Subject: Spraying drone for our dealer range

We build sprayers for vegetable, vine and rice growers and sell them through farm dealers. Customers keep asking for a machine for ground that is too wet or steep for a tractor. Please design a spraying quadcopter for us. We expect to sell 300 a year.

It must carry 30 litres (30 kg) and hover for 9 minutes fully loaded on the battery pack our dealers already charge. The pack gives 53.2 V and 30 Ah and weighs 9.9 kg. It is 124 x 244 mm in plan, 268 mm over the upright guide ribs on its short sides, which are notched for latches, and 314 mm high under the handle. Its connector faces down under a ledge on one long side, and it is lifted straight up.

We need at least 14 litres a minute over a 6 m swath, with droplet size changed from the remote in flight. The operator fills from whichever side the truck stands, through an opening at least 120 mm wide, so that a hand can clean inside.

It takes off from a 3 m square mat. One person must fold it without tools to fit a pickup bay 1,200 mm long, 900 mm wide and 900 mm high. Two people lift it, so no more than 36 kg without pack and liquid. Full, it must stand on a 15 degree slope, with 180 mm of stubble clearance under everything but the landing gear.

It lives outdoors among dust, fertiliser and spray: IP54 for the electronics. Dealers must be able to change a damaged arm with hand tools and no soldering.

Our works cost target is 8,000 euros without the pack, and tooling has to pay for itself within two years' sales.

# The design

**What thirty litres asks of the rotors**

I start from the weight. I allow 32 kg for the aircraft, 9.9 kg for the pack and 30 kg for the liquid: 71.9 kg, or 176 N a rotor in hover. The pack holds 53.2 V x 30 Ah = 1,596 Wh. If I use 85 per cent of it in 9 minutes, I may draw 9 kW.

That sets the propeller. For a 1,092 mm rotor (0.94 m²) the ideal hover power is 176 x √(176 / (2 x 1.225 x 0.94)) = 1.54 kW, so 6.2 kW for four. The 9 kW budget then allows an overall efficiency of 69 per cent. With 900 mm rotors the ideal power rises to 7.5 kW, and at the same efficiency the pack lasts little over 7 minutes. The 3 m mat limits the other direction. With rotor shafts 1,397 mm apart lengthwise and 1,494 mm across, the open aircraft covers about 2,490 x 2,590 mm.

Each propeller sits directly on an outrunner rated at 8 N m, 16 N m peak. Ideal hover torque at 2,400 rpm is 1,540 W / 251 rad/s = 6.1 N m, so the blades must reach 77 per cent of ideal to stay within the continuous rating. That is tight, and a shortfall would call for a stronger motor. At 3,300 rpm lift grows with speed squared to about 334 N a rotor, 1.9 times the weight. I take 334 N as the load case for arms and frame.

**Arms that pass each other**

Open, the aircraft is far too big for the bay, so the arms fold. Folding them down would need taller legs. I fold them flat along the sides, but then front and rear arms want the same place. Hinges at two heights solve that and would leave the rotors at two heights. So I also lean the fold axes forward, 5 degrees in front and 8 at the rear, with hinges 525 and 436 mm above ground. Open, all rotor centres stand about 591 mm up. Folded, the front tubes rise and the rear ones sink, and their axes pass about 158 mm apart at the middle. Each rests in a rubber-lined clip.

The arm is a 45 x 2 mm carbon tube. Where it leaves the hinge it carries 334 N x 0.584 m = 195 N m, or 70 MPa. The same tube in aluminium would be cheaper, but adds about 0.7 kg over four arms to an aircraft with little energy to spare.

At the hinge, lift makes 334 x 0.66 = 220 N m. The 10 mm pin is held in a central knuckle, with the arm's bushes about 47 mm apart. If the pin took everything, each bush would see 4.7 kN, and the pin about 270 MPa at the knuckle's edge. The butting faces help, because a lever pulls them together: its roller goes 6 degrees past centre behind a hardened strike plate, 80 mm from the pin. Motor torque, a 1 g sideways jolt and, in front, the lift's pull across the leaning fold axis make about 50 N m around the pin, 620 N at the roller, so I start with a preload of 1 kN. Two set screws adjust it. A sprung pin bolts the lever and stands proud until it is fully home.

**Tank, pack and frame**

The liquid leaves in flight and the pack does not, so the tank belongs near the rotors' centre. A pack under the tank would raise the tank and could not be lifted straight out. I put it behind, in a bay open at the top, where two grooves take its ribs, two sprung pins hold it and a floating socket finds its connector. The liquid's centre is then about 58 mm ahead of the rotors' centre. If the full aircraft balances at that centre, emptying it moves the balance back by 30 x 58 / 41.9 = 42 mm, 6 per cent of the distance to the rotors, which the motors can trim.

Two 12 mm side rails join a front and a rear cross frame. A welded frame would need less machining but would pull the four hinge axes out of line, so I screw and dowel it. Each cross frame has a 3 mm plate above and below its milled hinge blocks. The rails see at most 334 N x 0.70 m = 234 N m, about 25 MPa across the middle window. Four 6 mm dowels at each rail end take 166 N m on a radius of 14.5 mm: 2.9 kN each, 101 MPa in shear. In 304 stainless that leaves little, so the four M6 screws beside them must share it by friction. That share is still to be worked out; without it the dowels must be hardened.

The landing loops are bent 25 x 1.5 mm aluminium tube, welded and then heat-treated to T6. Feet stand 470 mm apart across and 648 mm lengthwise. Twice the full weight on one leg, 1.4 kN, presses its M5 cross bolt on the tube wall at 94 MPa. The bend, 100 mm outside the foot, can see 141 N m, or 230 MPa, close to T6's yield of about 240. The other legs' share must be worked out, or the wall thickened.

**From liquid to droplets**

Nozzles on a boom are cheap, but their droplet size follows pressure and flow, and a boom has to fold as well. A spinning disc sets droplet size by its speed. I hang one under each rear rotor, about 370 mm below the blades, so that the downwash spreads the spray. Throwing 8 l/min off an 86 mm disc at 11,600 rpm takes 0.133 kg/s x 1,215 rad/s x 0.043² = 0.30 N m, the motor's rating. At 16,000 rpm the same torque throws 5.8 l/min. The liquid cools the disc motor on its way through a jacket.

Two magnet-coupled pumps, 12 l/min each, have no shaft seal to wear. Each feeds a flow meter, a hose inside the rear arm and an anti-drip valve.

**Making three hundred**

The cost target and two years' sales, 600 aircraft, rule out most large tools. The tank is rotomoulded HDPE with 4 mm walls; a blow mould would cost far more for the same shape. Nose hood and tail cover are vacuum-formed ASA. Decks, tie plates and clips are laser-cut 6061 and need only tapping jigs, and hinges and levers are milled. The nose and tail shells are injection-moulded because their steps, entries and rims must seal. They are the tools I am least sure will pay back. Motors, controllers, blades, pumps, sensors and arm tubes are bought.

**Wiring, building and service**

About 170 A runs from the socket through two 16 mm² leads a pole to a distribution board in the tail. The front motors' feeds follow the rails, and the slack for folding lies inside the cross frames. At each arm's root a slit rubber clamp grips the leads. The power and control boards sit in closed tubs with gaskets, split grommets and vents; hoses and meters stay outside.

Frame and rails come first, then battery bay, landing gear and arms, tail and nose, atomizers, tank, covers, propellers and last the pack. To change an arm, the dealer opens the pod cover, unplugs the feed, frees the hinge pin and draws the arm off its lead. A rear arm also needs its hose pulled off, and its atomizer lead freed from the board in the tail and drawn out.

**Against the brief**

- 30 litres: met as drawn, but not shown for moulded tanks. The tank takes about 31 litres up to the filler rims, so it must stand level for a full load. Moulded 1 per cent small in every direction, it loses 0.9 litres and has almost nothing to spare, so the mould needs more room.
- 9 minutes: to be tested; it needs the 69 per cent efficiency above. With blades at 77 per cent, motors and controllers must reach 90; if not, longer blades are needed.
- 14 l/min: to be tested. The discs can throw 16 l/min and the pumps are rated at 24, but hoses and the shared outlet take some of that. The finest droplets are limited to 11.6 l/min for the pair.
- Droplet control: met by disc speed; actual droplet size and the 6 m swath to be tested.
- Filling: met, a lid on each side with 146 mm clear once the strainer is out.
- Mat: met, 2,490 x 2,590 mm.
- Bay: met, about 950 x 780 x 770 mm, even with the levers left open.
- Folding by one person without tools: hand levers and pins need no tools; one person's strength isn't shown to be enough until lever effort is tested.
- Lifting: not shown. The 32 kg is my allowance against 36; parts, wiring and hoses are still to be added up.
- Slope: met, tipping at about 25 degrees with the centre of mass near 500 mm up.
- Stubble: met, about 220 mm under the discs.
- Pack: outline met, with 247 mm between the guides for 244, and 269 in the grooves for 268. Rib width, notches and connector are assumed; the buyer must give their sizes.
- IP54: to be tested, as is the open motors' resistance to fertiliser.
- Arm change: met in front, with plugs and screws only. At the rear it is to be tested, because the atomizer lead's plugs are fitted after it has been drawn through.
- Works cost and tooling: not costed; parts and tools must be priced before release.

Weak spots: no switch tells the flight controller that a lever is shut, so the operator must look at the levers and pins. An arm left unlocked can fold in flight, so before release each lock needs switches that show the arm spread, the lever shut and the sprung pin home, and the flight controller must refuse to start the motors until all of them have closed. This need is missed: the model doesn't have the switches. Still to be worked out are their places at the hinge, sealed against spray, and the way for their leads. Lever and pin sit on the arm, the rear arms' rubber clamps have no way free, and all twelve wires of the trunk to the flight controller are in use. The hinge and rail joints need a proof load before flight. Four rotors leave no reserve if one motor stops. The aircraft then falls, so the flight controller keeps it at least 30 m inside an area cleared of people, the operator included, and starts the motors only there. The operator marks this area on the remote before take-off. The flight controller also holds the aircraft to 10 m above ground and 8 m/s, and cuts all motors if it tips past 60 degrees. A fall from 10 m takes √(2 x 10 / 9.81) = 1.4 s, in which 8 m/s carries it 11 m. The other 19 m are for wind and for the pull of three rotors until the cut; whether they suffice must be worked out. None of these limits is in the model yet.

design.py (build123d, millimetres) builds the pieces and their assembly, and ends with product, the parts list, where each made piece names the folder of its shop programs. Its other words: bodies: what moves as one, the first standing still; joins: how the copies of a body hold; joints: a tree, each at 0 in the pose drawn; stops: copies that meet at the end of a range; order: each copy with the way it comes from, and how far; show: about six seconds of the product at work; carries: the load of its use; yearly: how many are made in a year; spec: the ratings, loads, sizes and flows of such a product; drives: what moves each axis; tools: tool points with their payload; balances: it walks, flies, swims or balances; harnesses: wires and cables with their ends, holds and runs, cut to length; tolerances: datums, sizes and fits that matter, by piece. Part 1 of 4:

FILE: design.py
"""Folding spray quadcopter with a 30 litre tank and two spinning-disc atomizers. Sizes are in the aircraft's frame: x forward, y to the left."""
import functools
import math

from build123d import *


HEADING = Rot(0, 0, -90)  # the aircraft stands with its nose toward -y
ADD, CUT = Mode.ADD, Mode.SUBTRACT
SIDES = (1, -1)
PITCH = {3: 0.5, 4: 0.7, 5: 0.8, 6: 1.0, 8: 1.25, 10: 1.5, 12: 1.75, 20: 1.5}
CLEAR = {3: 3.4, 4: 4.5, 5: 5.5, 6: 6.6}

# Cross frames. In each, u runs away from the tank, v across and z along the fold axes; both lean forward.
HINGE_X, HINGE_Y, ARM_ANGLE, ARM_LENGTH = 304, 220, 53, 660
FRONT_Z, FRONT_LEAN, REAR_Z, REAR_LEAN = 525, 5, 436, 8
FOLD = 180 - ARM_ANGLE
FRONT = Pos(HINGE_X, 0, FRONT_Z) * Rot(0, FRONT_LEAN, 0)
REAR = Pos(-HINGE_X, 0, REAR_Z) * Rot(0, REAR_LEAN, 0) * Rot(0, 0, 180)
ROOT = Pos(0, HINGE_Y, 0) * Rot(0, 0, ARM_ANGLE)
HALF, PLATE = 30, 3
SKIN = HALF + PLATE
BEAM_U, BEAM_HALF, BEAM_FLANGE, BEAM_WALL = -89, 130, 12, 5
BEAM_SCREWS = [(BEAM_U + 5.5, v) for v in (-110, 0, 110)]
TIE_EDGE, TIE_SCREWS = -18, [(-57, s * 52) for s in SIDES]
TIE_NECK_R, FRONT_NECK_R, REAR_NECK_R, TAB_R = 50, 25, 16, 20  # the plates' inside corners, at each arm's root and at the tab beside the rail

# Fold joint, in the arm's frame: x along the tube from the butt face, y toward the pin.
PIN, PIN_D, KNUCKLE_R, KNUCKLE_HALF, BUSH_D, BUSH_FLANGE = (0, 38), 10, 11.5, 18, 12, 1
EAR_Z = KNUCKLE_HALF + BUSH_FLANGE + 0.1
CABLE_BORE, WINDOW_X, WINDOW_D = 36, -72, 25
LINER_LENGTH, CLAMP_LIP, BOLT_SLEEVE_D = 15, 1.5, 8
LEAD_WAYS = {"motor": (8, 0, 12.5), "hose": (-6, 7, 9.8), "atomizer": (-7, -8, 6.5)}  # y, z and bore in the rubber clamp at the arm's root
TAIL_U, TAIL_V, RAIL_BOLTS = (-119, -80), 132, [(u, z) for u in (-112, -93) for z in (-21, 21)]
RAIL_DOWELS = [(u, math.copysign(11, z)) for u, z in RAIL_BOLTS]  # they take the frame's bending moment in shear
SOCKET_D, SOCKET_END, SOCKET_RIB, TUBE_START, TUBE_BOLT_X = 51, 76, 26, 6, 56
TUBE_D, TUBE_WALL, TUBE_SEAT = 45, 2, 45.2
ADJUSTERS = [(-23.5, s * 23.5) for s in SIDES]  # y and z of the set screws that take up the lock's play and preload it
LEVER_PIVOT, ROLLER_AT, ROLLER_D, DOWEL_D = (-38, -44.5), (-18, -42.4), 12, 6  # the roller stands 6 degrees past centre
STRIKE_T, STRIKE_Y, STRIKE_SCREWS, PAD_D, PAD_T = 4, (-46.5, -35.7), [(-39.2, s * 5) for s in SIDES], 10, 3  # hardened seats for roller and set screws
STRIKE_X, PAD_SEAT, CLAMP_SEAT = ROLLER_AT[0] + ROLLER_D / 2, PAD_D + 0.1, CABLE_BORE + 2 * CLAMP_LIP + 0.4
SAFETY_AT, SAFETY = (-4, -43), (8, 4, 10.5, 5)  # the sprung pin that bolts the shut lever: thread, pin, thread's length and stroke
DOWEL_SEAT, SAFETY_HOLE = DOWEL_D - 0.03, SAFETY[1] + 0.5
NOSE_HALF, LUG, LEVER_HALF, LEVER_OPEN, LEVER_END, LEVER_THICK = 10, 8.5, 18.8, 28, 116, 6
CATCH_X, CATCH_WIDTH, CATCH_WALL, CATCH_WRAP, CATCH_SEAT, CATCH_SCREWS = 104, 24, 1.5, 30, 28.4, (-4.5, 4.5)

# Side rails and what hangs on them, in the aircraft's x and z.
RAIL_Y, RAIL_T, RAIL_Z, RAIL_SLOPE, RAIL_HALF = 150, 12, 478, 0.27, 39
RAIL_WINDOWS = [(-162, -139, 15), (-121, -90, 15), (-11, 10, 24), (32, 83, 24), (109, 160, 22)]
TANK_MOUNTS, MOUNT_BUSH, MOUNT_SHOULDER = [(-24, -20), (96, -20)], (14, 18, 3), 16  # x and height over the rail's middle; the rubber bush's seat, flange and its thickness
DIVIDER_X, DIVIDER_T, DIVIDER_H, DIVIDER_SCREW = -78, 8, 50, 18
CLIP_T, CLIP_SCREW, CLIP_R, JAW_R, JAW_MOUTH, CLIP_FRONT_X = 8, 24, 31, 23.4, 40, 20
JAW_WIDTH, JAW_FLANGE_R = 24, 36  # two halves of 70 Shore A
CLIP_REACH = HINGE_Y + PIN[1] * (1 + math.cos(math.radians(ARM_ANGLE))) - RAIL_Y - RAIL_T
CLIP_RISE = FRONT_Z + math.tan(math.radians(FRONT_LEAN)) * (HINGE_X - CLIP_FRONT_X) - RAIL_Z - RAIL_SLOPE * CLIP_FRONT_X
CLIP_REAR_X = (REAR_Z - math.tan(math.radians(REAR_LEAN)) * HINGE_X - RAIL_Z + CLIP_RISE) / (RAIL_SLOPE + math.tan(math.radians(REAR_LEAN)))
SEAT_X, SEAT_LENGTH, SEAT_T, SEAT_ANGLE = -30, 150, 3, 25

# Battery bay.
BATTERY_X, BATTERY_Y, BATTERY_Z = (-208, -84), 122, (286, 600)
SHEET, BEND_R = 2.5, 3
CRADLE_X, CRADLE_FRONT, CRADLE_LIP = (-178, -86), -76, (72, 322)
CRADLE_SCREWS, GUIDE_SCREWS = [(-170, 0), (-95, -28)], (-27, 27)
GUIDE_X, GUIDE_WIDTH, GUIDE_T, GUIDE_Z, GROOVE = -130, 42, 24, (400, 545), (20, 11)
FLARE, FLARE_Z, RAMP = 8, (50, 26), (40, 4)  # lead-in along the aircraft, from and to below the top; across it, length and what is left at the top
LATCH_Z, LATCH = 495, (12, 6, 13, 6)  # the sprung pins that snap into the pack's ribs: thread, pin, thread's length and stroke
SOCKET_X, SOCKET_Z, SOCKET_SCREW, SEAT_FLOOR = -243, (474, 515), 39, 5
FLOAT_D, FLOAT_WASHER_T, FLOAT_SHOULDER, FLOAT, BLADE_V, PILOT_V = 10, 0.8, 4, 1.5, 13, 24  # the socket floats on two rubber bushes
TONGUE_X, TONGUE_V, TONGUE_Z, TONGUE_GRIP, SOCKET_LEADS = -272, 22, SOCKET_Z[0] + 2, 1, (16, 6, -6, -16)  # its potted outlet reaches into the tail

# Tank: two faceted bodies, each facet a point and its outward normal, mirrored across the middle.
TANK_WALL, TANK_R, TANK_FLOOR, LID_AT, LID_LEAN = 4, 10, 300, (34, 138, 724), 14
LID_D, FILLER_D, BOSS_D, INSERT_D, TANK_Y = 200, 160, 25, 20, 145
OUTLET_X, LEVEL_X = 124, 76
LIDS = [Pos(LID_AT[0], s * LID_AT[1], LID_AT[2]) * Rot(-s * LID_LEAN, 0, 0) for s in SIDES]
SEAT = Plane((SEAT_X, RAIL_Y, RAIL_Z + RAIL_HALF + RAIL_SLOPE * SEAT_X), x_dir=(0, 1, 0), z_dir=(1, 0, RAIL_SLOPE))
SHOULDER = (SEAT.from_local_coords((0, SEAT_T, 0)), SEAT.x_dir * math.sin(math.radians(SEAT_ANGLE)) - SEAT.y_dir * math.cos(math.radians(SEAT_ANGLE)))
TANK_BACK, TANK_FRONT = ((-72, 0, 0), (-1, 0.02, 0)), ((209, 0, 0), (1, 0.05, 0))
TANK_LOWER = [TANK_BACK, TANK_FRONT, ((0, TANK_Y, 0), (0, 1, 0)), ((152, TANK_Y, 500), (1, 1, -0.2)), ((-55, TANK_Y, 0), (-1, 1, 0)), ((0, 0, 630), (0, 0, 1)),
              ((153, TANK_Y, 614), (0.8, 0.6, 0.9)), ((209, 0, 490), (1, 0.05, -0.22)), ((55, 0, TANK_FLOOR), (-0.71, 0.03, -1)), ((0, 0, TANK_FLOOR), (0, 0, -1)),
              ((0, TANK_Y, 322), (0, 0.3, -1)), ((146, 0, TANK_FLOOR), (1, 0.05, -1))]
TANK_UPPER = [TANK_BACK, TANK_FRONT, SHOULDER, ((0, 160, 520), (0, 1, -0.45)), (LID_AT, (0, math.tan(math.radians(LID_LEAN)), 1)), ((0, 0, 752), (0, 0.03, 1)),
              ((209, 0, 672), (0.95, 0.2, 1)), ((152, TANK_Y, 600), (1, 0.75, -0.15)), ((-70, 185, 712), (-1, 1, -0.28))]

# Landing gear: each loop lies in a plane that leans in; x along the aircraft, h up that plane.
LEG_D, LEG_WALL, LEG_R, FOOT_Y, FOOT_D, FOOT_LENGTH, LOOP_LEAN = 25, 1.5, 80, 235, 37, 32, 9.5
FOOT_X, FOOT_FLAT, LEG_BEND, ARCH_H, ARCH_BEND = (384, -264), 40, (121.5, 120), 121, 46
CROSS_D, SLEEVE_D, SLEEVE_WALL, SLEEVE_LENGTH, LEG_GAP, LEG_BOLT, FLANGE_T = 22, 30, 2.3, 58, 12, 40, 6
LOOP = Plane((0, FOOT_Y, FOOT_D / 2), x_dir=(1, 0, 0), z_dir=(0, -math.cos(math.radians(LOOP_LEAN)), -math.sin(math.radians(LOOP_LEAN))))

# Motor pod: x outboard, z along the rotor shaft, from the point where the shaft meets the tube's axis.
POD_X, POD_Y, POD_Z, POD_ROOF, POD_BOLT_Y, TUBE_END = (-196, 52), 32, (0.5, 28), 23, 27.5, -95
CAP_X, CAP_LENGTH, CAP_WALL, CAP_EAR = (-166, -113), 33, 4, 12.5
COVER_R, COVER_WALL, COVER_FLANGE, COVER_FLOOR = 23.5, 2.5, 3, -40
COVER_SCREWS = [(x, s * POD_BOLT_Y) for x in (-82, 34) for s in SIDES]
HOUSING_END, HOUSING_TOP, HOUSING_WALL, FIN_H, FIN_T, FIN_PITCH, FINS = -62, 52, 2.5, 6, 2.5, 10, 11
HOUSING_SCREWS = [(x, s * POD_BOLT_Y) for x in (POD_X[0] + 4.5, HOUSING_END - 4.5) for s in SIDES]
RIB_H, LOCATOR_X = 3.5, CAP_X[0]  # the fins run down the flanks
POD_WINDOW, PHASE_X = (TUBE_END, -64.5), 25  # ways through the pod's roof for the controller's sockets and the motor's leads
MOTOR_SCREWS = [(a * 16, b * 16) for a in SIDES for b in SIDES]  # the motor's foot: four M5 on a 32 mm square
BELL_D, BELL_Z, STATOR_D, STATOR_Z, SLOTS, POLES = 120, (48, 82), 111, (53, 68), 36, 42
BEARING_Z, BEARING = (36, 62), (17, 35, 10)  # 6003
HUB_T, HUB_PILOT, BLADE_PIVOT, BLADE_ROOT, WASHER_T, STRAP_T = 12, 10, 40, 10, 1, 4
BLADE_BOLT, WAVE_GAP = 20, 0.8  # shoulder length; fitted height of the wave washer, 1.6 free
HUB_SCREWS = [(a * 11, b * 11) for a in SIDES for b in SIDES]
HUB_H = HUB_T + WAVE_GAP + BLADE_ROOT + 2 * WASHER_T
PROP_D, PROP_PITCH, PROP_ANGLES, BLADE_SWING = 1092, 356, (295, 245, 10, 160), [-114, 125.5]
BLADE_ROWS = [(50, 24, 8, 0), (75, 32, 8, 0.15), (115, 62, 9, 0.65), (170, 90, 9, 1), (260, 84, 7.5, 1), (360, 68, 6, 1), (460, 50, 4.5, 1), (525, 36, 3, 1), (PROP_D / 2, 18, 2, 1)]  # radius, chord, thickness, share of the pitch
FOIL = [(-0.6, 0.06, -0.5), (-0.15, 0.6, 1.15), (0.36, 0.8, 0.15), (0.4, -0.05, -0.5), (0.36, -0.7, 0.15), (-0.15, -0.5, 1.15), (-0.6, -0.08, -0.5)]  # shares of chord, thickness and camber
CAMBER = 0.04  # of the chord
LAMP_SCREWS, LENS_D, LENS_T, BOARD_T, LAMP_GASKET, LAMP_GASKET_FREE = [(s * 26, 17) for s in SIDES], 46, 2.4, 1.6, 1, 1.5

# Atomizer, on the rotor's axis below the pod.
STALK_D, STALK_WALL, STALK_Z, STALK_BOLTS, LEAD_Z, LEAD_WAY_D, STALK_GRIP = 25, 1.5, (-178, -48), (-160, -66), -115, 12, 4
COLLAR_D, COLLAR_H, COLLAR_Z = 34, 10, -105
STALK_PCD, CAP_PCD, JET_PCD, JETS, JET_D, CAN_PCD, CAN_D, INLET_Z, VALVE_X = 38, 51.5, 40.3, 8, 2.5, 25, 40, -208, 40
STALK_FLANGE = {"out": [(14.5, -76), (15, -75.5), (15, -50), (23.5, -50), (24, -49.5), (24, COVER_FLOOR)], "in": [(13.05, -76), (12.55, -75.5), (12.55, -48), (10, -48), (10, COVER_FLOOR)]}
ATOMIZER_CAP = {"out": [(14.5, -150), (15, -150.5), (15, -168), (22, -179), (28, -179), (29, -180), (29, -186)], "in": [(13.05, -150), (12.55, -150.5), (12.55, -178), (10, -178)],
                "spigot": [(22.2, -191), (22.7, -190.5), (22.7, -186), (29, -186)], "recess": [(20.7, -191), (20.2, -190.5), (20.2, -183), (10, -183)]}
WEEP_D, WEEP_Z, WEEP_X = 3, -183, (-30, -18)  # drains the stalk and the room over the motor, on the cap's inboard, lower side
JACKET = {"out": [(24, -252), (29, -244), (29, -186)], "in": [(23.3, -186), (22.8, -187.5), (22.8, -196), (21.7, -196), (21.7, -246), (6, -246), (6, -252)]}
DISC_D, DISC_Z, DISC_T, DISC_HUB, DISC_RIBS, DISC_TEETH, SHAFT_D, SHAFT_FLAT = 86, -268, 2.5, 11, 18, 54, 6, 2.4
SHAFT_END = DISC_Z + 0.15  # the washer nips the disc's hub, then seats on the shaft

# Nose and tail: a moulded shell below the crease, a formed cover above it.
SHELL_WALL, COVER_T, COVER_EDGE, GASKET_T, GASKET_FREE, GASKET_W, GASKET_LIP, DRAFT = 2.5, 1.8, 5, 3.5, 5, 7.5, 1.5, 0.035
STEP_GAP, BULKHEAD_U = 3.5, 41  # both shells are closed tubs; their floors step up over the wet, open cross frames
NOSE_Z, NOSE_PLAN = 590, [(482, 0), (482, 66), (415, 182), (220, 158), (220, 0)]
TAIL_Z, TAIL_PLAN = 490, [(-266, 0), (-266, 146), (-350, 140), (-448, 92), (-448, 0)]
CAMERA_AT, CAMERA_D, CAMERA_BAY = (440, 0, 505), 54, (402, 46, 567)
CAMERA_SCREWS = [(s * 22, 518) for s in SIDES]
FLOOR_TOP, TRAY_T, PILLAR_D, PILLAR_LENGTH = SHELL_WALL - HALF, 3, 10, 110
STEP_TOP = SKIN + STEP_GAP + SHELL_WALL
TRAY_Z = STEP_TOP + STEP_GAP
TRAY_TOP = TRAY_Z + TRAY_T
NOSE_SCREWS, POSTS = [(50, s * 80) for s in SIDES], [(78, s * 20) for s in SIDES]
NOSE_PILLARS, TAIL_PILLARS = [(8, s * 76) for s in SIDES], [(54, s * 104) for s in SIDES]
LIDAR_U, LIDAR_Z, LIDAR_WAY, WAY_D = 52, (-136, -92), (72, 0), 16
LIDAR_SCREWS = [(s * 12, -104) for s in SIDES]
CONVERTER_SCREWS, CONVERTER_WAY = [(-14, s * 79) for s in SIDES], (-32, 0)
METER_AT, METER_SCREWS, RANGE_WAY = (18, 108), (-17, 17), (-45, 0)
RANGE_AT, RANGE_SCREWS = (-240, -114), (-16, 16)
PUMP_Y, PUMP_Z, PUMP_SCREWS = 44, 283, [(s * 16, 26) for s in SIDES]
POWER_U, POWER_V, POWER_T, SPACER = (50, 128), 92, 2, 8
POWER_SCREWS = [(u, s * v) for u, v in ((74, 61), (123, 33)) for s in SIDES]
MOTOR_FEEDS, TERMINAL, LUG_T, SPRING_WASHER_T = (76, -76, 46, -46), (10, 9), 1.2, 1.2  # v of each arm's pair; a terminal's width and height
TERMINAL_PINS, TERMINAL_HOLE = [(2.54 * (i - 1.5), 2.54 * (j - 1.5)) for i in range(4) for j in range(4)], 1.5
MOTOR_TERMINALS = [(88, v + s * 7.5) for v in MOTOR_FEEDS for s in SIDES]  # plus, then minus
BATTERY_TERMINALS = [(112, v) for v in (21, 8, -8, -21)]  # two plus, two minus
ATOMIZER_SOCKETS, SOCKET_PEGS = [(113, s * 47) for s in SIDES], (2.3, 8)
SEALS = {"Large": (20, 12.5), "Medium": (20, 6.5), "Small": (10, 2.5)}  # split grommets: hole and bore
TAIL_ENTRIES = {**{f"arm {k}": ("Large", v, -6) for k, v in enumerate(MOTOR_FEEDS, 1)}, "range": ("Small", 0, 8),
                **{f"{name} {k}": (size, s * v, 8) for name, size, v in (("atomizer", "Medium", 23), ("meter", "Small", 122)) for k, s in zip((3, 4), SIDES)}}  # v and z in the bulkhead
NOSE_ENTRIES = {f"nose {s}": ("Medium", 12, s * 44) for s in (1, 0, -1)}  # u and v in the step
TAIL_VENT, NOSE_VENT, VENT_D = (61, 21), (12, 22), SEALS["Small"][0]
BULKHEAD = REAR * Plane.YZ.offset(BULKHEAD_U).location
FLIGHT_TRUNK = ["VFC", "VFC", "GND", "GND", "M1", "M2", "M3", "M4", "RANGE", "GND", "CANH", "CANL"]
SPRAY_TRUNK = ["VLEVEL", "GND", "DISC1", "DISC2", "OPEN", "FLOW1", "FLOW2", "GND"]
AUTOPILOT = ["+5V", "+5V", "TILT", "TX", "RX", "GND", "GND"]
CONTROL_U, CONTROL_V = (-68, -6), 62
CONTROL_SCREWS = [(u, s * 40) for u in (-63, -11) for s in SIDES]


# Points and places.
def at(place, x=0, y=0, z=0):
    return (place * Pos(x, y, z)).position


def way(place, x=0, y=0, z=1):
    return at(place, x, y, z) - place.position


def to_arm(u, v):
    return tuple(at(ROOT.inverse(), u, v))[:2]


def to_frame(x, y):
    return tuple(at(ROOT, x, y))[:2]


def toward(point, direction):
    return Plane(tuple(point), z_dir=tuple(direction)).location


def ring(pcd, count, start=0):
    return [(pcd / 2 * math.cos(a), pcd / 2 * math.sin(a)) for a in (math.radians(start + 360 * k / count) for k in range(count))]


def mirrored(half):
    return half + [(p[0], -p[1], *p[2:]) for p in half[::-1] if p[1]]


def on_rail(x, above=0):
    return (x, RAIL_Z + RAIL_SLOPE * x + above)


HINGE_SCREWS = [(-62, -24.5), (-8, -24), (-25, 31), to_arm(-102.5, 141)]
CORNER_SCREWS = [to_frame(*p) for p in HINGE_SCREWS]
UNDER_LEG = (0, 1)  # the corner screw that each leg passes under holds the deck alone


def leg(end):
    """The corner of the front (0) or rear (1) leg in the loop's plane, the leg's direction there, and its length to the flange."""
    s, frame, bend = SIDES[end], (FRONT, REAR)[end], math.radians(LEG_BEND[end])
    corner = Vector(FOOT_X[end] + s * (FOOT_FLAT / 2 + LEG_R * math.tan(bend / 2)), 0)
    along = Vector(s * math.cos(bend), math.sin(bend))
    start = LOOP.from_local_coords(corner)
    return corner, along, (at(frame, z=-SKIN - FLANGE_T) - start).dot(way(frame)) / way(LOOP.location, *along).dot(way(frame))


def loop_corners():
    halves = []
    for end, s in enumerate(SIDES):
        corner, along, length = leg(end)
        low = FOOT_X[end] - s * (FOOT_FLAT / 2 + LEG_R * math.tan(math.radians(ARCH_BEND / 2)))
        halves.append([corner + along * (length - LEG_GAP), corner, Vector(low, 0), Vector(low - s * ARCH_H / math.tan(math.radians(ARCH_BEND)), ARCH_H)])
    return [LOOP.from_local_coords(p) for p in halves[0] + halves[1][::-1]]


def sided(point, side):
    return Vector(point.X, side * point.Y, point.Z)


def sleeve_place(end, side):
    """On the flange, z down the leg, y along the cross bolt."""
    corner, along, length = leg(end)
    down, up = -sided(way(LOOP.location, *along), side), way((FRONT, REAR)[end])
    return Plane(sided(LOOP.from_local_coords(corner + along * length), side), x_dir=up - down * up.dot(down), z_dir=down).location


def sleeve_mitre(end):
    return way(sleeve_place(end, 1)).get_angle(-way((FRONT, REAR)[end]))


def cross_seat(end):
    """Where a cross tube meets the left loop, and the loop's direction there."""
    low, high = (loop_corners()[k] for k in ((2, 3), (5, 4))[end])
    return (low + high) / 2, (high - low).normalized()


# Features. Each works on the piece that is being built.
def outline(points, on=Plane.XY):
    """A polygon; a third number rounds that corner."""
    with BuildSketch(on, mode=Mode.PRIVATE) as sketch:
        area = sum(a[0] * b[1] - a[1] * b[0] for a, b in zip(points, points[1:] + points[:1]))
        Polygon(*[tuple(p[:2]) for p in (points if area > 0 else points[::-1])], align=None)
        for p in points:
            if len(p) > 2 and p[2]:
                fillet(sketch.vertices().sort_by_distance((p[0], p[1], 0))[0], p[2])
    return sketch.sketch


def prism(points, z0, z1, on=Plane.XY, mode=ADD, taper=0):
    extrude(outline(points, on.offset(z0)), amount=abs(z1 - z0), dir=on.z_dir * (1 if z1 > z0 else -1), taper=taper, mode=mode)


def block(x0, x1, y0, y1, z0, z1, r=0, on=Plane.XY, mode=ADD):
    prism([(x0, y0, r), (x1, y0, r), (x1, y1, r), (x0, y1, r)], z0, z1, on, mode)


def rod(d, a, b, mode=ADD):
    with BuildSketch(Plane(tuple(a), z_dir=Vector(b) - Vector(a)), mode=Mode.PRIVATE) as sketch:
        Circle(d / 2)
    extrude(sketch.sketch, amount=(Vector(b) - Vector(a)).length, mode=mode)


def rounds(d, points, z0, z1, on=Plane.XY, mode=ADD):
    with BuildSketch(on.offset(min(z0, z1)), mode=Mode.PRIVATE) as sketch:
        with Locations(*[tuple(p) for p in points]):
            Circle(d / 2)
    extrude(sketch.sketch, amount=abs(z1 - z0), mode=mode)


def holes(d, points, z0, z1, on=Plane.XY):
    rounds(d, points, z0, z1, on, CUT)


def tapped(d, points, z0, z1, on=Plane.XY):
    """A blind thread from z0 to z1, drilled three pitches deeper."""
    holes(d, points, z0, z1, on)
    holes(d - PITCH[d], points, z1, z1 + math.copysign(3 * PITCH[d], z1 - z0), on)


def turned(profile, on=Plane.XY, mode=ADD):
    """A profile of (radius, z) about the plane's z."""
    revolve(outline(profile, Plane(on.origin, x_dir=on.x_dir, z_dir=-on.y_dir)), Axis(on.origin, on.z_dir), mode=mode)


def hexagon(flats, z0, z1):
    prism(ring(flats / math.cos(math.pi / 6), 6), z0, z1)


def facet(a, b, c, inside):
    normal = (Vector(b) - Vector(a)).cross(Vector(c) - Vector(a))
    return (a, normal if normal.dot(Vector(a) - Vector(inside)) > 0 else -normal)


def faceted(facets, inset=0, r=0, sides=SIDES):
    """The body within the facets and their mirror images, inset all round, with edges of radius r."""
    with BuildPart(mode=Mode.PRIVATE) as body:
        Box(3000, 3000, 3000)
        for point, normal in facets:
            for s in sides if abs(Vector(normal).normalized().Y) > 1e-6 else sides[:1]:
                out = sided(Vector(normal).normalized(), s)
                split(bisect_by=Plane(sided(Vector(point), s) - out * (inset + r), z_dir=out), keep=Keep.BOTTOM)
        if r:
            offset(amount=r, kind=Kind.ARC)
    return body.part


O = [(0, 0)]
ACROSS = Plane((0, 0, 0), x_dir=(1, 0, 0), z_dir=(0, -1, 0))  # x and z, built along -y


# Frame.
def plate(front_edge, neck_r, back_edge):
    """A cross frame's plate with the holes that all share."""
    over_hinge = [(*to_frame(x, y), r) for x, y, r in ((-70, -30, neck_r), (-1, -30, 3), (-1, 14, 3), (-14, 26, 6), (-14, 38, 3), (-31, 38, 5))]
    prism(mirrored(front_edge + over_hinge + back_edge), 0, PLATE)
    holes(CLEAR[5], mirrored(CORNER_SCREWS), 0, PLATE)
    holes(CLEAR[4], BEAM_SCREWS, 0, PLATE)


PLATE_BACK = [(-80, RAIL_Y + RAIL_T, 10), (TAIL_U[0], RAIL_Y + RAIL_T, 4), (TAIL_U[0], TAIL_V, 3), (BEAM_U, TAIL_V, TAB_R)]


def make_tie_plate():
    with BuildPart() as piece:
        plate([(TIE_EDGE, 125)], TIE_NECK_R, PLATE_BACK)
        holes(3, TIE_SCREWS, 0, PLATE)
    return piece.part


def make_front_deck():
    with BuildPart() as piece:
        plate([(96, 74, 8), (-4, 129, 8)], FRONT_NECK_R, PLATE_BACK)
        holes(CLEAR[4], POSTS, 0, PLATE)
        holes(3, NOSE_SCREWS + CONVERTER_SCREWS, 0, PLATE)
        holes(WAY_D, [LIDAR_WAY, CONVERTER_WAY], 0, PLATE)
    return piece.part


def make_rear_deck():
    with BuildPart() as piece:
        plate([(132, 84, 8), (40, 134, 10), (2, 136, 8)], REAR_NECK_R, PLATE_BACK)
        holes(4, TAIL_PILLARS, 0, PLATE)
        holes(CLEAR[4], mirrored([(METER_AT[0] + u, METER_AT[1]) for u in METER_SCREWS]), 0, PLATE)
        holes(3, POWER_SCREWS, 0, PLATE)
        holes(WAY_D, [RANGE_WAY], 0, PLATE)
        u, v = METER_AT
        for s in SIDES:
            prism([(u + a, s * (v + b), 4) for a, b in ((10, 19), (-10, 19), (-10, -6), (-15.5, -14), (-15.5, -26), (10, -26))], 0, PLATE, mode=CUT)  # for a flow meter's elbow
            block(-5, 34, s * 16, s * 60, 0, PLATE, 10, mode=CUT)  # drains
        block(50, 110, -48, 48, 0, PLATE, 10, mode=CUT)  # lightening
    return piece.part


def make_cross_beam():
    """A channel with its smooth back toward the slack of the arms' leads."""
    with BuildPart() as piece:
        back = BEAM_U + BEAM_FLANGE
        prism(mirrored([(back, HALF), (BEAM_U, HALF), (BEAM_U, HALF - BEAM_WALL), (back - PLATE, HALF - BEAM_WALL, 1)]), -BEAM_HALF, BEAM_HALF, ACROSS)
        holes(4, BEAM_SCREWS, -HALF, HALF)
    return piece.part


def rail_point(frame, u, z):
    p = at(frame, u, 0, z)
    return (p.X, p.Z)


def make_side_rail():
    with BuildPart() as piece:
        edge = HALF - 1
        ends = [[(*rail_point(f, u, z), r) for u, z, r in ((-124, edge, 8), (-86, edge, 4), (-86, -edge, 4), (-124, -edge, 8))] for f in (FRONT, REAR)]
        prism([(*on_rail(-150, RAIL_HALF), 20), (*on_rail(150, RAIL_HALF), 20), *ends[0], (*on_rail(150, -RAIL_HALF), 20), (*on_rail(-150, -RAIL_HALF), 20), *ends[1][::-1]], 0, RAIL_T)
        for x0, x1, half in RAIL_WINDOWS:
            prism([(*on_rail(x, s * half), 6) for x, s in ((x0, -1), (x1, -1), (x1, 1), (x0, 1))], 0, RAIL_T, mode=CUT)
        holes(CLEAR[6], [rail_point(f, *p) for f in (FRONT, REAR) for p in RAIL_BOLTS], 0, RAIL_T)
        holes(DOWEL_SEAT, [rail_point(f, *p) for f in (FRONT, REAR) for p in RAIL_DOWELS], 0, RAIL_T)
        holes(MOUNT_BUSH[0], [on_rail(*p) for p in TANK_MOUNTS], 0, RAIL_T)
        holes(CLEAR[4], [on_rail(x, s * z) for x, z in ((DIVIDER_X, DIVIDER_SCREW), (CLIP_FRONT_X, CLIP_SCREW), (CLIP_REAR_X, CLIP_SCREW)) for s in SIDES], 0, RAIL_T)
        holes(5, [on_rail(*p) for p in CRADLE_SCREWS] + [on_rail(GUIDE_X, z) for z in GUIDE_SCREWS], 0, RAIL_T)
    return piece.part


def make_divider():
    with BuildPart() as piece:
        Box(DIVIDER_T, 2 * RAIL_Y, DIVIDER_H)
        for s in SIDES:
            tapped(4, [(0, z * DIVIDER_SCREW) for z in SIDES], s * RAIL_Y, s * (RAIL_Y - 10), ACROSS)
        holes(25, [(y, 0) for y in range(-120, 121, 40)], -DIVIDER_T, DIVIDER_T, Plane.YZ)
    return piece.part


def clip_mouth(width, x0=0, y0=0):
    prism([(x0 + x, y0 + y) for x, y in mirrored([(0, width / 2), (13, width / 2), (45, width / 2 + 26)])], 0, JAW_WIDTH, mode=CUT)


def make_clip_bracket():
    with BuildPart() as piece:
        prism([(0, -32), (16, -32, 14), (CLIP_REACH, CLIP_RISE - CLIP_R - 6), (CLIP_REACH - 26, CLIP_RISE + 26), (52, 42, 60), (14, 32, 30), (0, 32)], 0, CLIP_T)
        rounds(2 * CLIP_R + 14, [(CLIP_REACH, CLIP_RISE)], 0, CLIP_T)
        holes(2 * CLIP_R, [(CLIP_REACH, CLIP_RISE)], 0, CLIP_T)
        clip_mouth(JAW_MOUTH + 12, CLIP_REACH, CLIP_RISE)
        prism([(28, -12, 5), (88, 28, 4), (76, 44, 4), (58, 30, 20), (28, 22, 5)], 0, CLIP_T, mode=CUT)
        block(-10, 17, -10, 10, 0, CLIP_T, 8, mode=CUT)  # way for the leads along the rail
        tapped(4, [(s * CLIP_SCREW, CLIP_T / 2) for s in SIDES], 0, 10, Plane.YZ)
    return piece.part


def make_clip_jaw():
    """Half of a clip's lining, from the middle of the bracket; its flange is bonded to the bracket's face."""
    with BuildPart() as piece:
        half = JAW_WIDTH / 2
        turned([(JAW_R, 0), (CLIP_R, 0), (CLIP_R, CLIP_T / 2), (JAW_FLANGE_R, CLIP_T / 2), (JAW_FLANGE_R - 3, half), (JAW_R + 1, half), (JAW_R, half - 1)])
        clip_mouth(JAW_MOUTH)
    return piece.part


SEAT_SECTION = [(0, 0), (RAIL_T, 0), (RAIL_T, SEAT_T + RAIL_T * math.tan(math.radians(SEAT_ANGLE))), (0, SEAT_T)]


def make_tank_seat():
    with BuildPart() as piece:
        prism(SEAT_SECTION, 0, SEAT_LENGTH)
    return piece.part


# Fold joint.
TAIL_FACE = Plane(ROOT.inverse() * ACROSS.location)


def make_fixed_hinge():
    with BuildPart() as piece:
        r, lug = 5.5, KNUCKLE_R * math.sqrt(0.5)
        tail = [(*to_arm(TAIL_U[1], RAIL_Y), r), (*to_arm(TAIL_U[0], RAIL_Y), 1), (*to_arm(TAIL_U[0], TAIL_V), 3), (*to_arm(TAIL_U[1] + 6, TAIL_V), 8)]
        prism([(0, -HALF), PIN, (-lug, PIN[1] + lug), (-2 * lug, PIN[1], r), (-31, PIN[1], 5), (-42, 27, r), *tail, (-98, 14, 8), (-42, 19, 20), (-12, 19, r), (-12, -19, r), (-70, -19, 7), (-70, -HALF, 3)], -HALF, HALF)
        rounds(2 * KNUCKLE_R, [PIN], -HALF, HALF)
        holes(2 * r, [(0, PIN[1] - KNUCKLE_R - r)], -HALF, HALF)  # cutter relief beside the knuckle
        face = STRIKE_X + STRIKE_T
        prism([(0, -25), (-20, -25), (-20, -HALF), (face, -HALF, r), (face, STRIKE_Y[0], 0.5), (0, STRIKE_Y[0], 3)], -NOSE_HALF, NOSE_HALF)
        for s in SIDES:
            block(-13, 30, PIN[1] - 13, 70, s * KNUCKLE_HALF, s * HALF, r, mode=CUT)
            tapped(5, HINGE_SCREWS, s * HALF, s * (HALF - 13))
        holes(PIN_D, [PIN], -HALF, HALF)
        holes(CABLE_BORE, O, -20, 0, Plane.YZ)
        holes(WINDOW_D, [(WINDOW_X, 0)], -10, -30, ACROSS)
        holes(6, RAIL_BOLTS, -RAIL_Y, -TAIL_V, TAIL_FACE)
        holes(DOWEL_SEAT, RAIL_DOWELS, -RAIL_Y, -TAIL_V, TAIL_FACE)
        holes(PAD_SEAT, ADJUSTERS, -PAD_T, 0, Plane.YZ)
        holes(CLEAR[3], STRIKE_SCREWS, face, 0, Plane.YZ)
    return piece.part


def make_moving_hinge():
    with BuildPart() as piece:
        px, py = LEVER_PIVOT
        lug = [(0, py + LUG, 5.5), (px + 8, py + LUG, 8), (px + 2, py + LUG + 4, 4), (px - 15, py + LUG + 4, 2), (px - 15, py + 2, 8), (px - 6, py - LUG, 8), (0, py - LUG, 12)]
        prism([PIN, *lug, (16, -HALF), (16, HALF), (10.5, PIN[1] + 4.5)], -HALF, HALF)
        rounds(2 * KNUCKLE_R, [PIN], -HALF, HALF)
        fillet(piece.edges().filter_by(Axis.Z).sort_by_distance((0, PIN[1] - KNUCKLE_R, 0))[0], 5.2)
        prism([(-60, -60), (20, -60), (20, -HALF), (-20, -HALF), (-20, py + LUG), (-60, py + LUG)], -EAR_Z, EAR_Z, mode=CUT)
        block(-60, 0, -60, -HALF, -NOSE_HALF - 2, NOSE_HALF + 2, mode=CUT)  # leaves two ledges that stop the lever's heel
        block(-20, 20, 26, 60, -EAR_Z, EAR_Z, mode=CUT)
        rounds(SOCKET_D, O, 16, SOCKET_END, Plane.YZ)
        for top, end in ((HALF, 42), (SOCKET_RIB, SOCKET_END)):
            prism(mirrored([(17, 19), (6, top, 2), (-6, top, 2), (-17, 19)]), 16, end, Plane.YZ)
        holes(TUBE_SEAT, O, TUBE_START, SOCKET_END, Plane.YZ)
        turned([(0, SOCKET_END), (TUBE_SEAT / 2 + 0.5, SOCKET_END), (TUBE_SEAT / 2, SOCKET_END - 0.5), (0, SOCKET_END - 0.5)], Plane.YZ, CUT)
        holes(CABLE_BORE, O, 0, TUBE_START, Plane.YZ)
        holes(BUSH_D, [PIN], -HALF, HALF)
        holes(DOWEL_SEAT, [LEVER_PIVOT], -HALF, HALF)
        holes(6, ADJUSTERS, 0, 16, Plane.YZ)
        holes(SAFETY[0], [SAFETY_AT], -HALF, HALF)  # in both lugs: the half serves either side
        holes(CLAMP_SEAT, O, 0, CLAMP_LIP, Plane.YZ)
        holes(5.2, [(TUBE_BOLT_X, 0)], -HALF, HALF)
    return piece.part


def make_lock_lever():
    with BuildPart() as piece:
        (px, py), back = LEVER_PIVOT, -HALF - LEVER_THICK
        heel = [tuple(at(Pos(px, py) * Rot(0, 0, LEVER_OPEN), x, LUG))[:2] for x in (-0.7, -13)]
        prism([heel[0], (*heel[1], 1.5), (px - 6, py - 7.5, 7), (-2, py - 6.5, 20), (36, back, 40), (LEVER_END, back, 2), (LEVER_END, -HALF, 2), (8, -HALF, 3), (0, py + 7.5, 6)], -LEVER_HALF, LEVER_HALF)
        block(-60, 5, -NOSE_HALF - 0.5, NOSE_HALF + 0.5, 20, 60, 0, ACROSS, CUT)
        for s in SIDES:
            block(26, LEVER_END, -60, 0, s * 9, s * HALF, mode=CUT)
        holes(DOWEL_D + 0.05, [LEVER_PIVOT], -HALF, HALF)
        holes(DOWEL_SEAT, [ROLLER_AT], -HALF, HALF)
        holes(SAFETY_HOLE, [SAFETY_AT], -HALF, HALF)
        holes(3, [(CATCH_X + x, 0) for x in CATCH_SCREWS], HALF, HALF + LEVER_THICK, ACROSS)
    return piece.part


def make_lock_roller():
    with BuildPart() as piece:
        Cylinder(ROLLER_D / 2, 2 * NOSE_HALF + 0.5)
        chamfer(piece.edges().filter_by(GeomType.CIRCLE).sort_by(Axis.Z)[-1], 0.3)
        Hole(DOWEL_D / 2 + 0.025)
    return piece.part


def make_strike_plate():
    with BuildPart() as piece:
        block(*STRIKE_Y, -NOSE_HALF + 0.2, NOSE_HALF - 0.2, 0, STRIKE_T, 1)
        holes(3, STRIKE_SCREWS, 0, STRIKE_T)
    return piece.part


def make_butt_pad():
    with BuildPart() as piece:
        turned([(0, 0), (PAD_D / 2, 0), (PAD_D / 2, PAD_T - 0.4), (PAD_D / 2 - 0.4, PAD_T), (0, PAD_T)])
    return piece.part


CLAMP_HALF = (TUBE_START - CLAMP_LIP) / 2


def make_lead_clamp():
    """A slit rubber bung that lines the moving half's bore and grips leads and hose; z along the arm."""
    with BuildPart() as piece:
        r, top = CABLE_BORE / 2, CLAMP_HALF + CLAMP_LIP
        turned(mirrored([(0, top), (r + 0.5, top), (r + CLAMP_LIP, CLAMP_HALF), (r, CLAMP_HALF)]))
        for y, z, d in LEAD_WAYS.values():
            holes(d, [(y, z)], -top, top)
            block(math.hypot(y, z), CABLE_BORE, -0.4, 0.4, -top, top, on=Plane((0, 0, 0), x_dir=(y, z, 0), z_dir=(0, 0, 1)), mode=CUT)
    return piece.part


def catch_moulding():
    """A springy C that snaps over the arm tube; z along the tube."""
    with BuildPart() as piece:
        half = CATCH_WIDTH / 2
        for s in SIDES:
            turned([(0, 0), (TUBE_D / 2 + CATCH_WALL + 0.2, 0), (TUBE_D / 2 + CATCH_WALL + 0.08, s * half), (0, s * half)])
            prism([(-7, -HALF, 2.5), (7, -HALF, 2.5), (7, -20), (-7, -20)], 0, s * half, taper=0.6)
        for s in SIDES:
            prism([(-5.4, -CATCH_SEAT, 1), (5.4, -CATCH_SEAT, 1), (5.4, -15), (-5.4, -15)], 0, s * half, mode=CUT, taper=-0.6)
        turned(mirrored([(TUBE_D / 2 + 0.1, 0), (TUBE_D / 2 + 0.22, half), (0, half)]), mode=CUT)
        tip = 40 * math.tan(math.radians(CATCH_WRAP))
        for s in SIDES:
            prism([(0, 0), (40, tip), (40, 40), (-40, 40), (-40, tip)], 0, s * half, mode=CUT, taper=-0.6)
    return piece.part


def make_lever_catch():
    with BuildPart() as piece:
        add(catch_moulding())
        holes(3.2, [(0, z) for z in CATCH_SCREWS], 20, HALF, ACROSS)
    return piece.part


# Motor pod.
def make_motor_pod():
    with BuildPart() as piece:
        block(*POD_X, -POD_Y, POD_Y, *POD_Z)
        holes(TUBE_D, O, *POD_X, Plane.YZ)
        block(TUBE_END, POD_X[1] - 10, -23, 23, 0, POD_ROOF, 5.5, mode=CUT)
        block(-60, 24, -28, 28, 0, POD_ROOF, 5.5, mode=CUT)
        block(*POD_WINDOW, -17, 17, 0, POD_Z[1], 5.5, mode=CUT)
        block(PHASE_X - 5, PHASE_X + 5, -12.5, 12.5, 0, POD_Z[1], 4.5, mode=CUT)
        holes(DOWEL_SEAT, [(LOCATOR_X, 0)], 20, POD_Z[1])
        for x0, x1 in ((POD_X[0], CAP_X[0] - CAP_LENGTH / 2), (CAP_X[0] + CAP_LENGTH / 2, CAP_X[1] - CAP_LENGTH / 2)):
            block(x0, x1, -POD_Y, POD_Y, 0, 16, mode=CUT)
        for s in SIDES:
            block(-184, -102, s * 19.5, s * 29, 19, POD_Z[1], 4.5, mode=CUT)  # lightening
        tapped(4, [(x, s * POD_BOLT_Y) for x in CAP_X for s in SIDES] + COVER_SCREWS, POD_Z[0], 10)
        tapped(3, HOUSING_SCREWS, POD_Z[1], POD_Z[1] - 7.5)
        tapped(3, LAMP_SCREWS, POD_X[1], POD_X[1] - 6.5, Plane.YZ)
        holes(CLEAR[5], MOTOR_SCREWS, 0, POD_Z[1])
    return piece.part


def make_clamp_cap():
    with BuildPart() as piece:
        rounds(TUBE_D + 2 * CAP_WALL, O, -CAP_LENGTH / 2, CAP_LENGTH / 2, Plane.YZ)
        block(-CAP_LENGTH / 2, CAP_LENGTH / 2, -POD_Y, POD_Y, -CAP_EAR, 0)
        split(bisect_by=Plane.XY.offset(-POD_Z[0]), keep=Keep.BOTTOM)
        holes(TUBE_D, O, -CAP_LENGTH, CAP_LENGTH, Plane.YZ)
        holes(CLEAR[4], [(0, s * POD_BOLT_Y) for s in SIDES], -CAP_EAR, 0)
    return piece.part


def make_controller_housing():
    with BuildPart() as piece:
        x0, x1, y, w = POD_X[0], HOUSING_END, POD_Y - HOUSING_WALL, HOUSING_WALL
        block(x0, x1, -POD_Y, POD_Y, POD_Z[1], HOUSING_TOP, 3)
        with Locations(((x0 + x1) / 2, 0, (POD_Z[1] + HOUSING_TOP + FIN_H) / 2)):
            with GridLocations(FIN_PITCH, 0, FINS, 1):
                Box(FIN_T, 2 * (POD_Y + RIB_H), HOUSING_TOP + FIN_H - POD_Z[1])
        roots = [e for e in piece.edges().filter_by(Axis.Z) if abs(abs(e.center().Y) - POD_Y) < 0.01 and x0 + 5 < e.center().X < x1 - 5]
        fillet(roots, RIB_H - 0.4)
        room = [(x1 - w, 23, 3.5), (x1 - 9.5, 23, 3), (x1 - 9.5, y, 3.3), (x0 + 9.5, y, 3.3), (x0 + 9.5, 23, 3), (x0 + w, 23, 3.5)]
        prism(mirrored(room), POD_Z[1], HOUSING_TOP - 3, mode=CUT)
        holes(CLEAR[3], HOUSING_SCREWS, POD_Z[1], HOUSING_TOP)
    return piece.part


def pod_cover_body(inset=0, past=0):
    with BuildPart(mode=Mode.PRIVATE) as body:
        rounds(2 * (COVER_R - inset), [(0, 1)], TUBE_END - past, POD_X[1] + past, Plane.YZ)
        turned([(0, 1), (POD_Y - 0.5 - inset, 1), (POD_Y - 2.5 - inset, COVER_FLOOR + inset, 4 - inset), (0, COVER_FLOOR + inset)])
        split(bisect_by=Plane.XY.offset(POD_Z[0]), keep=Keep.BOTTOM)
        if not inset:
            block(TUBE_END, POD_X[1], -POD_Y, POD_Y, POD_Z[0] - COVER_FLANGE, POD_Z[0])
    return body.part


def make_pod_cover():
    with BuildPart() as piece:
        add(pod_cover_body())
        add(pod_cover_body(COVER_WALL, 1), mode=CUT)
        holes(CLEAR[4], COVER_SCREWS, -5, 1)
        holes(CLEAR[4], ring(STALK_PCD, 4, 45), COVER_FLOOR, COVER_FLOOR + COVER_WALL)
        loft([outline(mirrored([(46 + g, 9 + g, 5 + g), (22 - g, 9 + g, 5 + g)]), Plane.XY.offset(z)) for g, z in ((0, COVER_FLOOR - 1), (1, -10))], mode=CUT)  # way for hose and lead, drain in front
    return piece.part


LAMP_OUTLINE = [(POD_Y, POD_Z[1], 3), (-POD_Y, POD_Z[1], 3), (-POD_Y, -3, 6), (-16, -26, 12), (16, -26, 12), (POD_Y, -3, 6)]


def lamp_plate(thick):
    prism(LAMP_OUTLINE, 0, thick)
    holes(3.2, LAMP_SCREWS, 0, thick)


def make_lamp_gasket():
    with BuildPart() as piece:
        lamp_plate(LAMP_GASKET_FREE)
        holes(39, O, 0, LAMP_GASKET_FREE)
        holes(6, LAMP_SCREWS, 0, LAMP_GASKET_FREE)
    return piece.part


def make_lamp_board():
    with BuildPart() as piece:
        lamp_plate(BOARD_T)
    return piece.part


def make_lamp_lens():
    with BuildPart() as piece:
        lamp_plate(LENS_T)
        turned([(0, 0), (LENS_D / 2, 0), (LENS_D / 2 - 3, 14, 9), (0, 14)])
        turned([(0, 0), (LENS_D / 2 - LENS_T, 0), (LENS_D / 2 - LENS_T - 2.5, 14 - LENS_T, 9 - LENS_T), (0, 14 - LENS_T)], mode=CUT)
    return piece.part


HUB_OUTLINE = mirrored([(BLADE_PIVOT + 14, 13, 12), (0, 23, 30), (-BLADE_PIVOT - 14, 13, 12)])
PIVOTS = [(s * BLADE_PIVOT, 0) for s in SIDES]


def make_propeller_hub():
    with BuildPart() as piece:
        prism(HUB_OUTLINE, 0, HUB_T)
        block(-17, 17, -17, 17, HUB_T, HUB_H, 6)
        holes(HUB_PILOT, O, 0, HUB_H)
        holes(CLEAR[4], HUB_SCREWS, 0, HUB_H)
        holes(6, PIVOTS, 0, HUB_T)
        holes(8, PIVOTS, HUB_H + STRAP_T - BLADE_BOLT, HUB_T)  # the shoulders, not the threads, take the blades' pull
    return piece.part


def make_hub_strap():
    with BuildPart() as piece:
        prism(HUB_OUTLINE, 0, STRAP_T)
        holes(CLEAR[4], HUB_SCREWS, 0, STRAP_T)
        holes(8.1, PIVOTS, 0, STRAP_T)
    return piece.part


# Atomizer.
def make_stalk_flange():
    with BuildPart() as piece:
        turned(STALK_FLANGE["out"] + STALK_FLANGE["in"][::-1])
        holes(4, ring(STALK_PCD, 4, 45), -50, COVER_FLOOR)
        holes(4.2, [(0, STALK_BOLTS[1])], -20, 20, ACROSS)
    return piece.part


def make_stalk():
    with BuildPart() as piece:
        rounds(STALK_D, O, *STALK_Z)
        holes(STALK_D - 2 * STALK_WALL, O, *STALK_Z)
        holes(4.2, [(0, z) for z in STALK_BOLTS], -20, 20, ACROSS)
        holes(LEAD_WAY_D, [(0, LEAD_Z)], 0, 20, Plane.YZ)
    return piece.part


def make_atomizer_cap():
    with BuildPart() as piece:
        turned(ATOMIZER_CAP["out"] + ATOMIZER_CAP["spigot"][-2::-1] + ATOMIZER_CAP["recess"] + ATOMIZER_CAP["in"][::-1])
        holes(CLEAR[3], ring(CAP_PCD, 4, 45), -186, -179)
        holes(4.2, [(0, STALK_BOLTS[0])], -20, 20, ACROSS)
        mouth, end = WEEP_X
        turned([(0, mouth), (WEEP_D / 2, mouth), (WEEP_D / 2, end), (0, end + 0.3 * WEEP_D)], Plane.YZ.shift_origin((0, 0, WEEP_Z)), CUT)
    return piece.part


def make_cooling_jacket():
    with BuildPart() as piece:
        turned(JACKET["out"] + JACKET["in"])
        tapped(3, ring(CAP_PCD, 4, 45), -186, -193)
        holes(JET_D, ring(JET_PCD, JETS), -252, -246)
        holes(CLEAR[3], ring(CAN_PCD, 2, 90), -252, -246)
        holes(10, [(0, INLET_Z)], 15, 30, Plane.YZ)
    return piece.part


def shaft_section(z0, z1, play=0, mode=ADD, taper=0):
    with BuildSketch(Plane.XY.offset(z0), mode=Mode.PRIVATE) as sketch:
        Circle(SHAFT_D / 2 + play)
        split(bisect_by=Plane.YZ.offset(SHAFT_FLAT + play), keep=Keep.BOTTOM)
    extrude(sketch.sketch, amount=z1 - z0, taper=taper, mode=mode)


def make_spray_disc():
    with BuildPart() as piece:
        turned([(0, 0), (DISC_D / 2, 0), (DISC_D / 2, DISC_T), (5.8, DISC_T), (5.5, DISC_HUB), (0, DISC_HUB)])
        with BuildSketch(Plane.XY.offset(DISC_T)):
            with PolarLocations(26, DISC_RIBS):
                Rectangle(20, 1.4)
            with PolarLocations(DISC_D / 2 - 2.5, DISC_TEETH):
                Rectangle(3, 1.6)
        extrude(amount=3, taper=2)
        shaft_section(0, DISC_HUB, 0.02, CUT, -0.6)
    return piece.part

# Landing gear.
def landing_loop(side):
    with BuildPart() as piece:
        with BuildLine() as path:
            FilletPolyline(*[sided(p, side) for p in loop_corners()], radius=LEG_R)
        first, second = (sided(p, side) for p in loop_corners()[:2])
        with BuildSketch(Plane(first, z_dir=second - first)):
            Circle(LEG_D / 2)
            Circle(LEG_D / 2 - LEG_WALL, mode=CUT)
        sweep(path=path.wire())
        for end in (0, 1):
            place = sleeve_place(end, side)
            rod(5.2, at(place, 0, -20, LEG_BOLT), at(place, 0, 20, LEG_BOLT), CUT)
            holes(4.2, [(FOOT_X[end], FOOT_D / 2)], -side * (FOOT_Y - 20), -side * (FOOT_Y + 20), ACROSS)
    return piece.part


def make_left_landing_loop():
    return landing_loop(1)


def make_right_landing_loop():
    return landing_loop(-1)


def make_cross_tube():
    with BuildPart() as piece:
        seat, along = cross_seat(0)
        rounds(CROSS_D, O, 8.5 - seat.Y, seat.Y - 8.5, ACROSS)
        holes(CROSS_D - 2 * LEG_WALL, O, -seat.Y, seat.Y, ACROSS)
        for s in SIDES:
            middle = Vector(0, s * seat.Y, 0)
            rod(LEG_D, middle - sided(along, s) * 30, middle + sided(along, s) * 30, CUT)
        holes(3, O, -CROSS_D, 0)  # vent for welding
    return piece.part


def leg_sleeve(end):
    with BuildPart() as piece:
        rounds(SLEEVE_D, O, -20, SLEEVE_LENGTH)
        holes(SLEEVE_D - 2 * SLEEVE_WALL, O, -20, SLEEVE_LENGTH)
        split(bisect_by=Plane.XY.rotated((0, -sleeve_mitre(end), 0)))
        holes(5.2, [(0, LEG_BOLT)], -20, 20, ACROSS)
    return piece.part


def make_front_leg_sleeve():
    return leg_sleeve(0)


def make_rear_leg_sleeve():
    return leg_sleeve(1)


def leg_flange(end, corners):
    with BuildPart() as piece:
        prism(corners, -FLANGE_T / 2, FLANGE_T / 2)
        for k, p in enumerate(CORNER_SCREWS):
            holes(11 if k == UNDER_LEG[end] else CLEAR[5], [p], -FLANGE_T, FLANGE_T)
        centre = at((FRONT, REAR)[end].inverse() * sleeve_place(end, SIDES[end]))
        holes(20, [(centre.X, centre.Y)], -FLANGE_T, FLANGE_T)
    return piece.part


def make_front_leg_flange():
    return leg_flange(0, [(-113, 131, 8), (-14, 131, 20), (-2, 168, 20), (27, 194, 8), (18, 209, 6), (-48, 232, 9), (-76, 178, 30), (-113, 152, 8)])


def make_rear_leg_flange():
    return leg_flange(1, [(-117, 131, 8), (-60, 140, 20), (-5, 146, 10), (-32, 231, 8), (-50, 229, 8), (-126, 191, 20)])


def make_foot_half():
    """z across the aircraft, from the plane in which two halves meet."""
    with BuildPart() as piece:
        r, half = FOOT_D / 2, FOOT_LENGTH / 2
        turned(mirrored([(LEG_D / 2, half), (r - 3, half), (r, half - 5, 4)]), Plane.YZ)
        split(bisect_by=Plane.XY)
        holes(4.2, O, 0, r)
        holes(10, O, r - 3, r)
    return piece.part


# Battery bay.
CRADLE_HOLES = [on_rail(*p) for p in CRADLE_SCREWS] + [on_rail(GUIDE_X, z) for z in GUIDE_SCREWS]
CRADLE_TOP = [(*on_rail(CRADLE_X[1], 37), 5), (*on_rail(CRADLE_X[0], 37), 5)]
CRADLE_FLAT = RAIL_Y - SHEET - BEND_R
CRADLE_FLOOR = [(CRADLE_X[1], CRADLE_FLAT), (CRADLE_X[0], CRADLE_FLAT), (CRADLE_X[0], 129, 2), (-204, 129, 8), (-204, -98, 8), (-266, -98, 6), (-266, -129, 6), (CRADLE_X[0], -129, 2), (CRADLE_X[0], -CRADLE_FLAT), (CRADLE_X[1], -CRADLE_FLAT)]
CRADLE_DRAINS = [(-142, y) for y in (-84, 0, 84)]
RANGE_HOLES = [(RANGE_AT[0] + x, RANGE_AT[1]) for x in RANGE_SCREWS]
PUMP_HOLES = [(s * PUMP_Y + y, PUMP_Z + z) for s in SIDES for y, z in PUMP_SCREWS]


def bend_section(a, b, out, up, t=SHEET):
    """A right-angled bend: its outer corner at (a, b), and legs of the signed lengths out and up."""
    i, j = math.copysign(t, out), math.copysign(t, up)
    return [(a + out, b), (a, b, BEND_R + t), (a, b + up), (a + i, b + up), (a + i, b + j, BEND_R), (a + out, b + j)]


def make_battery_cradle():
    with BuildPart() as piece:
        floor = BATTERY_Z[0] - SHEET
        prism(CRADLE_FLOOR, floor, BATTERY_Z[0])
        for s in SIDES:
            prism(bend_section(s * RAIL_Y, floor, -s * 10, 10), *CRADLE_X, Plane.YZ)
            prism([(CRADLE_X[0], floor + 10), (CRADLE_X[1], floor + 10), *CRADLE_TOP], s * RAIL_Y, s * (RAIL_Y - SHEET), ACROSS)
        prism(bend_section(CRADLE_FRONT, floor, -12, CRADLE_LIP[1] - floor), -CRADLE_LIP[0], CRADLE_LIP[0], ACROSS)
        holes(CLEAR[5], CRADLE_HOLES, -RAIL_Y, RAIL_Y, ACROSS)
        holes(CLEAR[4], PUMP_HOLES, CRADLE_FRONT - SHEET, CRADLE_FRONT, Plane.YZ)
        holes(CLEAR[3], RANGE_HOLES, floor, BATTERY_Z[0])
        holes(60, CRADLE_DRAINS, floor, BATTERY_Z[0])
    return piece.part


def make_battery_guide():
    """z from the cradle toward the battery, y up."""
    with BuildPart() as piece:
        g, top = GROOVE[0] / 2, GUIDE_Z[1] - GUIDE_Z[0]
        block(-GUIDE_WIDTH / 2, GUIDE_WIDTH / 2, 0, top, 0, GUIDE_T, 2)
        flank = [(g, 0), (g, top - FLARE_Z[0]), (g + FLARE, top - FLARE_Z[1], 10), (g + FLARE, top)]
        prism(flank + [(-x, *rest) for x, *rest in flank[::-1]], GUIDE_T - GROOVE[1], GUIDE_T, mode=CUT)
        prism([(top - RAMP[0], GUIDE_T), (top, RAMP[1]), (top, GUIDE_T)], -GUIDE_WIDTH, GUIDE_WIDTH, Plane.YZ, CUT)
        screws = [(0, on_rail(GUIDE_X, z)[1] - GUIDE_Z[0]) for z in GUIDE_SCREWS]
        holes(CLEAR[5], screws, 0, GUIDE_T)
        holes(10, screws, 7, GUIDE_T)
        holes(LATCH[0], [(0, LATCH_Z - GUIDE_Z[0])], 0, GUIDE_T)
    return piece.part


def make_socket_seat():
    with BuildPart() as piece:
        block(SOCKET_X - 15, SOCKET_X + 15, -60, 60, 440, SOCKET_Z[0])
        split(bisect_by=Plane(REAR).offset(SKIN))
        holes(CLEAR[3], TIE_SCREWS, SKIN, 60, Plane(REAR))
        holes(8, TIE_SCREWS, SKIN + SEAT_FLOOR, 60, Plane(REAR))
        holes(4, [(SOCKET_X, s * SOCKET_SCREW) for s in SIDES], 440, SOCKET_Z[0])
    return piece.part


POWER_Z = FLOOR_TOP + SPACER
TERMINAL_TOP = POWER_Z + POWER_T + TERMINAL[1]


def make_socket_gasket():
    """A collar on the tail shell's front wall that closes round the floating socket's tongue; y up from the rim."""
    with BuildPart() as piece:
        block(-TONGUE_V - 8, TONGUE_V + 8, TONGUE_Z - TAIL_Z - 7, 0, 0, GASKET_FREE, 1)
        block(TONGUE_GRIP - TONGUE_V, TONGUE_V - TONGUE_GRIP, TONGUE_Z - TAIL_Z + TONGUE_GRIP, 5, 0, GASKET_FREE, 1, mode=CUT)
    return piece.part


def make_distribution_board():
    with BuildPart() as piece:
        prism(mirrored([(POWER_U[0], POWER_V), (POWER_U[1] - 12, POWER_V), (POWER_U[1], POWER_V - 8)]), 0, POWER_T)
        holes(3.2, POWER_SCREWS, 0, POWER_T)
        holes(3, [(u + math.copysign(SOCKET_PEGS[0], v), v + s * SOCKET_PEGS[1]) for u, v in ATOMIZER_SOCKETS for s in SIDES], 0, POWER_T)
        holes(TERMINAL_HOLE, [(u + a, v + b) for u, v in MOTOR_TERMINALS + BATTERY_TERMINALS for a, b in TERMINAL_PINS], 0, POWER_T)
    return piece.part


def make_spray_control_board():
    with BuildPart() as piece:
        block(*CONTROL_U, -CONTROL_V, CONTROL_V, 0, BOARD_T)
        holes(3.2, CONTROL_SCREWS, 0, BOARD_T)
    return piece.part


# Tank.
@functools.cache
def tank_body(inset=0):
    with BuildPart(mode=Mode.PRIVATE) as body:
        add(faceted(TANK_LOWER, inset, TANK_R - inset))
        add(faceted(TANK_UPPER, inset, TANK_R - inset))
    return body.part
